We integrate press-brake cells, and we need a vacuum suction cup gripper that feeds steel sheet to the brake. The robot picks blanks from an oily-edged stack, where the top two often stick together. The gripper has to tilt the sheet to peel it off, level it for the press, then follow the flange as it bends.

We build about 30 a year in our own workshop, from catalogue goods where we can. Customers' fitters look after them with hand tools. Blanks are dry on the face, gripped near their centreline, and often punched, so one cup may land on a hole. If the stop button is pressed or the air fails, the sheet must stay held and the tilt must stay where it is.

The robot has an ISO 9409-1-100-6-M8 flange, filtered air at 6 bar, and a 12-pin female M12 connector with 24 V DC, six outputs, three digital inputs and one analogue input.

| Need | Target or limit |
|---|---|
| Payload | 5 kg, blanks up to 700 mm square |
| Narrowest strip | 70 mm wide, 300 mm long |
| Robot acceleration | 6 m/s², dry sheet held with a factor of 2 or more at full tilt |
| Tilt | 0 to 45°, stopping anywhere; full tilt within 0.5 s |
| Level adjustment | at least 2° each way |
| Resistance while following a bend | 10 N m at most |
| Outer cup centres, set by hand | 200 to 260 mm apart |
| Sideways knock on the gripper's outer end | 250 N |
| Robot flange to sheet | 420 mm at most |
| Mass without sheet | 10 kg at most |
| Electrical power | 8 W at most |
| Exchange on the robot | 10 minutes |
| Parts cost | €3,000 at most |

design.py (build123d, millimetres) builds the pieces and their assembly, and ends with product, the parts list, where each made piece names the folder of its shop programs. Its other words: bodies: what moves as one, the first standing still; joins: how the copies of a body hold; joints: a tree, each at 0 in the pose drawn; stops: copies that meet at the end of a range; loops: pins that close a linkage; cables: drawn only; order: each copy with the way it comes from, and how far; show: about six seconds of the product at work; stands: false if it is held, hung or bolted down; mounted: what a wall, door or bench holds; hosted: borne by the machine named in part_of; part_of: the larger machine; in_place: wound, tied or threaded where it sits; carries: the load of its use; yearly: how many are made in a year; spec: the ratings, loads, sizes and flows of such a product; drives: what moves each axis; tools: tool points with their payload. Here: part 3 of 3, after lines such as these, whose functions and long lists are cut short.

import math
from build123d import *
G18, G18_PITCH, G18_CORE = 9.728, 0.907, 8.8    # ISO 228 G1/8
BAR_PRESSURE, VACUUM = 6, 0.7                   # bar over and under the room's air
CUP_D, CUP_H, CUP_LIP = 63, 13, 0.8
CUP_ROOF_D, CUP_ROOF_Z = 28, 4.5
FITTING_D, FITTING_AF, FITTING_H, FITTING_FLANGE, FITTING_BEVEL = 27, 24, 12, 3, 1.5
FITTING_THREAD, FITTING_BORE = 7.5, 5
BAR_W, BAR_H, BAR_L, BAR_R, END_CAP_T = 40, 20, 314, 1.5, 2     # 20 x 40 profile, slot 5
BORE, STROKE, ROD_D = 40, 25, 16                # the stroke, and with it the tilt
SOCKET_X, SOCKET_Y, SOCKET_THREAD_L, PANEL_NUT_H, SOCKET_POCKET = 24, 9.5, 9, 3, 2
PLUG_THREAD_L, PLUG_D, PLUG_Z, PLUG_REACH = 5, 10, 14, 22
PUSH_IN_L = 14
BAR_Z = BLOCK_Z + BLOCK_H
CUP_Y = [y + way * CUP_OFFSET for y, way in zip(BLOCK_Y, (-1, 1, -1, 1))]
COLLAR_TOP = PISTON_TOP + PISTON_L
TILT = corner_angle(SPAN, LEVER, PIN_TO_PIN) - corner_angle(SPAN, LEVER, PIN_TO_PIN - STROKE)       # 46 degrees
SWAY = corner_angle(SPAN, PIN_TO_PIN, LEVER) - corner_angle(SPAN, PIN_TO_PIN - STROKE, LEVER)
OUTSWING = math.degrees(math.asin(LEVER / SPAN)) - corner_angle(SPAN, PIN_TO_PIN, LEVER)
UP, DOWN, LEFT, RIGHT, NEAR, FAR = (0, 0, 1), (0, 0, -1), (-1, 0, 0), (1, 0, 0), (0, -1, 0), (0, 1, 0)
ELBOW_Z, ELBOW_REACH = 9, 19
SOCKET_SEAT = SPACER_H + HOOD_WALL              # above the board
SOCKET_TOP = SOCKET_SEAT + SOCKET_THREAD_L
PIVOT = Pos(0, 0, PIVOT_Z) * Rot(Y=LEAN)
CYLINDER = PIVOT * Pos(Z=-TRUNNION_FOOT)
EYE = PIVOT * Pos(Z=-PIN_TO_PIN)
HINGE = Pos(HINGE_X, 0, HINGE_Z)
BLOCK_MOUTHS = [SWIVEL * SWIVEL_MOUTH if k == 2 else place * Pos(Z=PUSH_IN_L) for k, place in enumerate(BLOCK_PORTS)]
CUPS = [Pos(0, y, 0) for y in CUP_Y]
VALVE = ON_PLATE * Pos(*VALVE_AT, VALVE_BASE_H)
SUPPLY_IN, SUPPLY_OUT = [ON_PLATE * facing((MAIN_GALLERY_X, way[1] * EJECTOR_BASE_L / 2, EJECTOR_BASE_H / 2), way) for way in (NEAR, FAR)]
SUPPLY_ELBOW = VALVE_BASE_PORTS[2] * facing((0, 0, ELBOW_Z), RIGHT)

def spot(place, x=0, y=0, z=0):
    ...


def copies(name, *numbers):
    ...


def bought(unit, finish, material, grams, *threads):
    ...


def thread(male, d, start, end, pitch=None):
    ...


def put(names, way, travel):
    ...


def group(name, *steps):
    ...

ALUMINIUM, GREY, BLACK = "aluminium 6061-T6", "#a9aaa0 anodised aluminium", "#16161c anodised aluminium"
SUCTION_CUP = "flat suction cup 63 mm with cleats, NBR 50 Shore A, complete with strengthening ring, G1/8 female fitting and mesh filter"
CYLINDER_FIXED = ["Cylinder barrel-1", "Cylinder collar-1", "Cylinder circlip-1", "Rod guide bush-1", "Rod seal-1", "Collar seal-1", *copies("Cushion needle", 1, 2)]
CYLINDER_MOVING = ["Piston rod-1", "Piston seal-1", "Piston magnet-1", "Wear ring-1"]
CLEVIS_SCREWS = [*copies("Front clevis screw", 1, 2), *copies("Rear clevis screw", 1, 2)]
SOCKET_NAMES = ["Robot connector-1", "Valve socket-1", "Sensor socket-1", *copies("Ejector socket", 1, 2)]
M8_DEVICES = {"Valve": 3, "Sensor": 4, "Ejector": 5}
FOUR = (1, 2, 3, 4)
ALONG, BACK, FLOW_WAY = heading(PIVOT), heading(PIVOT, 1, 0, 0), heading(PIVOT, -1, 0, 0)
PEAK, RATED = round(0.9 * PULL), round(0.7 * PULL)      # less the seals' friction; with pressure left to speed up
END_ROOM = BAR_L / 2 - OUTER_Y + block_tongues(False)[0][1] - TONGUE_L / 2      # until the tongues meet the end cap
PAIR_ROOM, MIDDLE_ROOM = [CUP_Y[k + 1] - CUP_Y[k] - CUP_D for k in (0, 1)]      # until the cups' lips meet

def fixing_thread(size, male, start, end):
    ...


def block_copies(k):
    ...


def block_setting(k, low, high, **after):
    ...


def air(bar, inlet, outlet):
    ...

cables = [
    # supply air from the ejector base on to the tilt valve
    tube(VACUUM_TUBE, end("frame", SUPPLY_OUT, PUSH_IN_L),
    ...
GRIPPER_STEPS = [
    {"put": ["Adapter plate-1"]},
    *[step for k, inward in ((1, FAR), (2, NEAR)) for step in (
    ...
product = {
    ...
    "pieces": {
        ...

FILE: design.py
        "Cup fitting": bought(SUCTION_CUP, BLACK, "aluminium", 17, thread(False, G18, FITTING_H, FITTING_H - FITTING_THREAD)),
        "Filter": bought(SUCTION_CUP, "#4a4638 brass", "brass", 0.3),
        "Loop tie": bought("cable tie 100 x 3", "black plastic", "PA6", 0.3), "Tube tie": bought("cable tie 70 x 3", "black plastic", "PA6", 0.2),
        "Lead clip": bought("cable clip for a 3 mm lead, M3", "black plastic", "PA6", 0.6),
        "Robot connector": bought("M12 12-pin board connector 30 V 1.5 A, rear-mounted M16 x 1.5 with sealing ring", "nickel", "brass", 20,
                                  fixing_thread(12, True, SOCKET_SEAT, SOCKET_TOP)),
        **{f"{name} socket": bought(f"M8 {pins}-pin board socket 30 V 3 A, rear-mounted M10 x 0.75 with sealing ring", "nickel", "brass", 7,
                                    fixing_thread(8, True, SOCKET_SEAT, SOCKET_TOP), thread(False, 8, SOCKET_TOP, SOCKET_TOP - PLUG_THREAD_L - 2, 1))
           for name, pins in M8_DEVICES.items()},
        **{f"{name} plug": bought(f"M8 {pins}-pin angled plug 30 V 3 A, moulded on its lead", "black plastic", "PBT", 6, thread(True, 8, 0, -PLUG_THREAD_L, 1))
           for name, pins in M8_DEVICES.items()},
        "Connector nut": bought("panel nut M16 x 1.5", "nickel", "brass", 3, fixing_thread(12, False, 0, PANEL_NUT_H)),
        "Socket nut": bought("panel nut M10 x 0.75", "nickel", "brass", 2, fixing_thread(8, False, 0, PANEL_NUT_H)),
    },
    "bodies": {
        "frame": ["Adapter plate-1"],
        "cylinder": [*CYLINDER_FIXED, "Trunnion-1", *copies("Cylinder screw", *FOUR), "Pivot pin-1", "E-clip-1", "Set screw-1", "Position sensor-1",
                     *[f"{name}-{k}" for name in ("Flow valve", "Flow valve elbow", "Thrust washer") for k in (1, 2)]],
        "rod": [*CYLINDER_MOVING, "Lock nut-1", "Rod end-1", "Rod end bush-1"],
        "bar": ["Bar-1", "End cap-1", "End cap-2", "Clevis-1", "Bar dowel-1", *CLEVIS_SCREWS, *copies("Clevis nut", *FOUR), "Rod pin-1", "Lock screw-1",
                "Pivot pin-2", "E-clip-2", "Set screw-2", "Thrust washer-3", "Thrust washer-4"],
        **{f"block {k}": block_copies(k) for k in FOUR},
    },
    # Every screw, nut and stud in metal takes medium threadlocker.
    # The pivot pins go into their flanged bushes with lithium EP2 grease, which is renewed at the yearly service.
    "joins": [
        *[[f"{name}-{k}", f"Side plate-{(k + 1) // 2}", "press"] for name in ("Flanged bush", "Side dowel") for k in FOUR],
        ["Plate dowel-1", "Housing-1", "press"], ["Hood dowel-1", "Housing-1", "press"], ["Hood dowel-2", "Housing-1", "press"],
        ["Flange dowel-1", "Hood-1", "press"], ["Base dowel-1", "Valve base-1", "press"], ["Base dowel-2", "Ejector base-1", "press"],
        ["Clocking dowel-1", "Housing-1", "press"], ["Bar dowel-1", "Clevis-1", "press"], ["Rod end bush-1", "Rod end-1", "press"],
        *[[f"End cap-{k}", "Bar-1", "press"] for k in (1, 2)],                  # the pegs have crush ribs
        ["Position sensor-1", "Cylinder barrel-1", "clamp"],                    # by the sensor's own screw, which is not drawn
        *[[socket, "Board-1", "solder"] for socket in SOCKET_NAMES],
    ],
    "joints": [
        {"name": "cylinder pivot", "type": "hinge", "on": "frame", "moves": "cylinder", "at": spot(PIVOT), "axis": FAR, "range": [-SWAY, OUTSWING]},
        {"name": "stroke", "type": "slide", "on": "cylinder", "moves": "rod", "at": spot(CYLINDER, z=-COLLAR_TOP), "axis": ALONG, "range": [0, STROKE]},
        {"name": "tilt", "type": "hinge", "on": "frame", "moves": "bar", "at": spot(HINGE), "axis": FAR, "range": [0, TILT]},
        # set once for a job
        block_setting(1, -END_ROOM, PAIR_ROOM),
        block_setting(2, -END_ROOM - PAIR_ROOM, MIDDLE_ROOM, after={"block 1 setting": -END_ROOM}),
        block_setting(3, -MIDDLE_ROOM, END_ROOM + PAIR_ROOM, after={"block 4 setting": END_ROOM}),
        block_setting(4, -PAIR_ROOM, END_ROOM),
    ],
    "loops": [{"between": ["rod", "bar"], "at": spot(EYE), "axis": FAR}],
    # The air cushions brake the last 7 mm. A square 5 kg blank brings 1.4 J at full speed, and tips the cups with 5 N m of the 20 that they bear.
    "stops": [{"joint": "stroke", "at": 0, "between": ["Piston rod-1", "Cylinder collar-1"]},
              {"joint": "stroke", "at": STROKE, "between": ["Piston rod-1", "Cylinder barrel-1"]}],
    "drives": [{"joint": "stroke", "by": ["Cylinder barrel-1", "Piston rod-1"], "rated": RATED, "peak": PEAK, "speed": 100, "brake": False}],
    "tools": [{"on": "Bar-1", "at": [0, 0, 0], "payload_kg": 5}],
    # Supply: 24 V DC, 0.33 A at most, from the robot's wrist through the M12 connector (1.5 A a pin) on the board;
    #   the sensors' rail has a 0.5 A, 30 V resettable fuse and a polarity diode there. Air: 6 bar from the robot's arm into the supply fitting.
    # Tilt valve, two coils of 42 mA: robot outputs TILT and LEVEL, by the valve lead.
    #   TILT alone pulls the rod in, LEVEL alone pushes it out.
    #   Neither: both lines vent and both pilot checks shut, so the bar stops and holds where it is. They shut as well if the air fails.
    #   The piston raises the air held on the rod's side above the supply, so checks and tubes have the cylinder's rating.
    #   Both: both checks open and both chambers are on the supply, so the bar floats and follows the bend, against 7 N m.
    #   The chambers are never both empty, so the meter-out valves always brake. After a manual release both coils fill them before a move.
    # Vacuum and blow-off valves, 42 mA each: robot outputs VAC1, BLOW1, VAC2 and BLOW2, by the ejector leads. Each coil has a freewheel diode.
    # Vacuum switches, 20 mA each: robot inputs GRIP1 and GRIP2, by the ejector leads.
    # Position sensor, 20 mA: robot inputs POSITION (0 to 10 V over the stroke) and AT_LEVEL, by the sensor lead.
    # Stop button: the robot's. It cuts all six outputs: the cylinder is shut off from the supply and held by its checks, whose buttons
    #   free it by hand, and the normally open vacuum valves keep the sheet.
    "cables": cables,
    "order": [
        # the wrist housing is finished on the bench
        {"put": ["Housing-1"]}, put(["Plate dowel-1", "Clocking dowel-1"], DOWN, 20), put(copies("Hood dowel", 1, 2), UP, 15),
        group("hood", {"put": ["Hood-1"]}, put("Flange dowel-1", UP, 15)),
        put("@hood", UP, 20), put(copies("Hood screw", *FOUR), UP, 85),
        group("cover", {"put": ["Cover-1"]}, put(copies("Spacer", *FOUR), NEAR, 10),
              group("board", {"put": ["Board-1"]}, put(SOCKET_NAMES, FAR, 10)),
              put("@board", NEAR, 35), put(copies("Board screw", *FOUR), NEAR, 10), put(["Connector nut-1", *copies("Socket nut", *FOUR)], FAR, 25)),
        put("@cover", FAR, 25), put(copies("Cover screw", *FOUR), FAR, 15),
        # it is bolted to the robot through its open underside, and stays there
        put(copies("Flange screw", *range(1, 7)), DOWN, 125),
        # the gripper is built and tested aside, and goes on and off with six screws from below and four plugs
        group("gripper", *GRIPPER_STEPS),
        put("@gripper", DOWN, 90),
        *[{"put": copies("Plate screw", *three), "path": [[0, 0, -40], [way * 160, 0, 0]]} for way, three in ((1, (1, 2, 6)), (-1, (3, 4, 5)))],
        put(["Valve plug-1", "Sensor plug-1", *copies("Ejector plug", 1, 2)], FAR, 12),
        # the Y connectors hang on their tubes until the screw through them is tight
        *[put([f"Y connector-{k}", *copies("Release collar", 3 * k - 2, 3 * k - 1, 3 * k)], NEAR, 15) for k in (1, 2)],
        put("Y screw-1", NEAR, 40),
        {"put": ["Loop tie-1", "Tube tie-1"], "in_place": "tied"},
    ],
    "show": [{"move": {"stroke": 8}, "seconds": 0.3}, {"move": {"stroke": 8}, "seconds": 0.8},      # stops on the sensor and holds, while a second sheet peels off
             {"move": {"stroke": 0}, "seconds": 0.3}, {"move": {"stroke": 0}, "seconds": 0.8},      # level, to the press
             {"move": {"stroke": STROKE}, "seconds": 2.2},                                          # floats, and the bend takes it along
             {"move": {"stroke": STROKE}, "seconds": 1}, {"move": {"stroke": 0}, "seconds": 0.6}],  # holds the bent part, and levels it
    "carries": [{"on": copies("Cup fitting", *FOUR), "newtons": 80}],       # 5 kg at 6 m/s2
    "spec": {
        "grams": 8000,
        "volts": 24, "watts": 8,
        "mates": [["Hood-1", "PCD 100"]],
        "work": [{"drive": "stroke", "by": "fluid", "out": "tilt", "travel": round(TILT), "newtons": 7500, "rated": RATED}],
        "loads": [{"on": "Bar-1", "newtons": 740, "way": DOWN, "at": [0, 0, BAR_Z]},                    # all four cups pulled off a held sheet
                  {"on": "Bar-1", "newtons": 250, "way": RIGHT, "at": [0, -BAR_L / 2, BAR_Z]},          # a knock on the bar's end
                  {"on": "Cup fitting-1", "newtons": 140, "way": RIGHT, "at": [0, CUP_Y[0], CUP_H]}],   # a cup dragged sideways
        "flows": [
            *[air(VACUUM, spot(cup, z=CUP_ROOF_Z - 1), spot(mouth, z=-1)) for cup, mouth in zip(CUPS, BLOCK_MOUTHS)],
            air(BAR_PRESSURE, spot(SUPPLY_IN, z=PUSH_IN_L - 1), spot(SUPPLY_OUT, z=PUSH_IN_L - 1)),
            air(BAR_PRESSURE, spot(SUPPLY_ELBOW, z=ELBOW_REACH - 1), spot(VALVE, z=4))],
    },
}
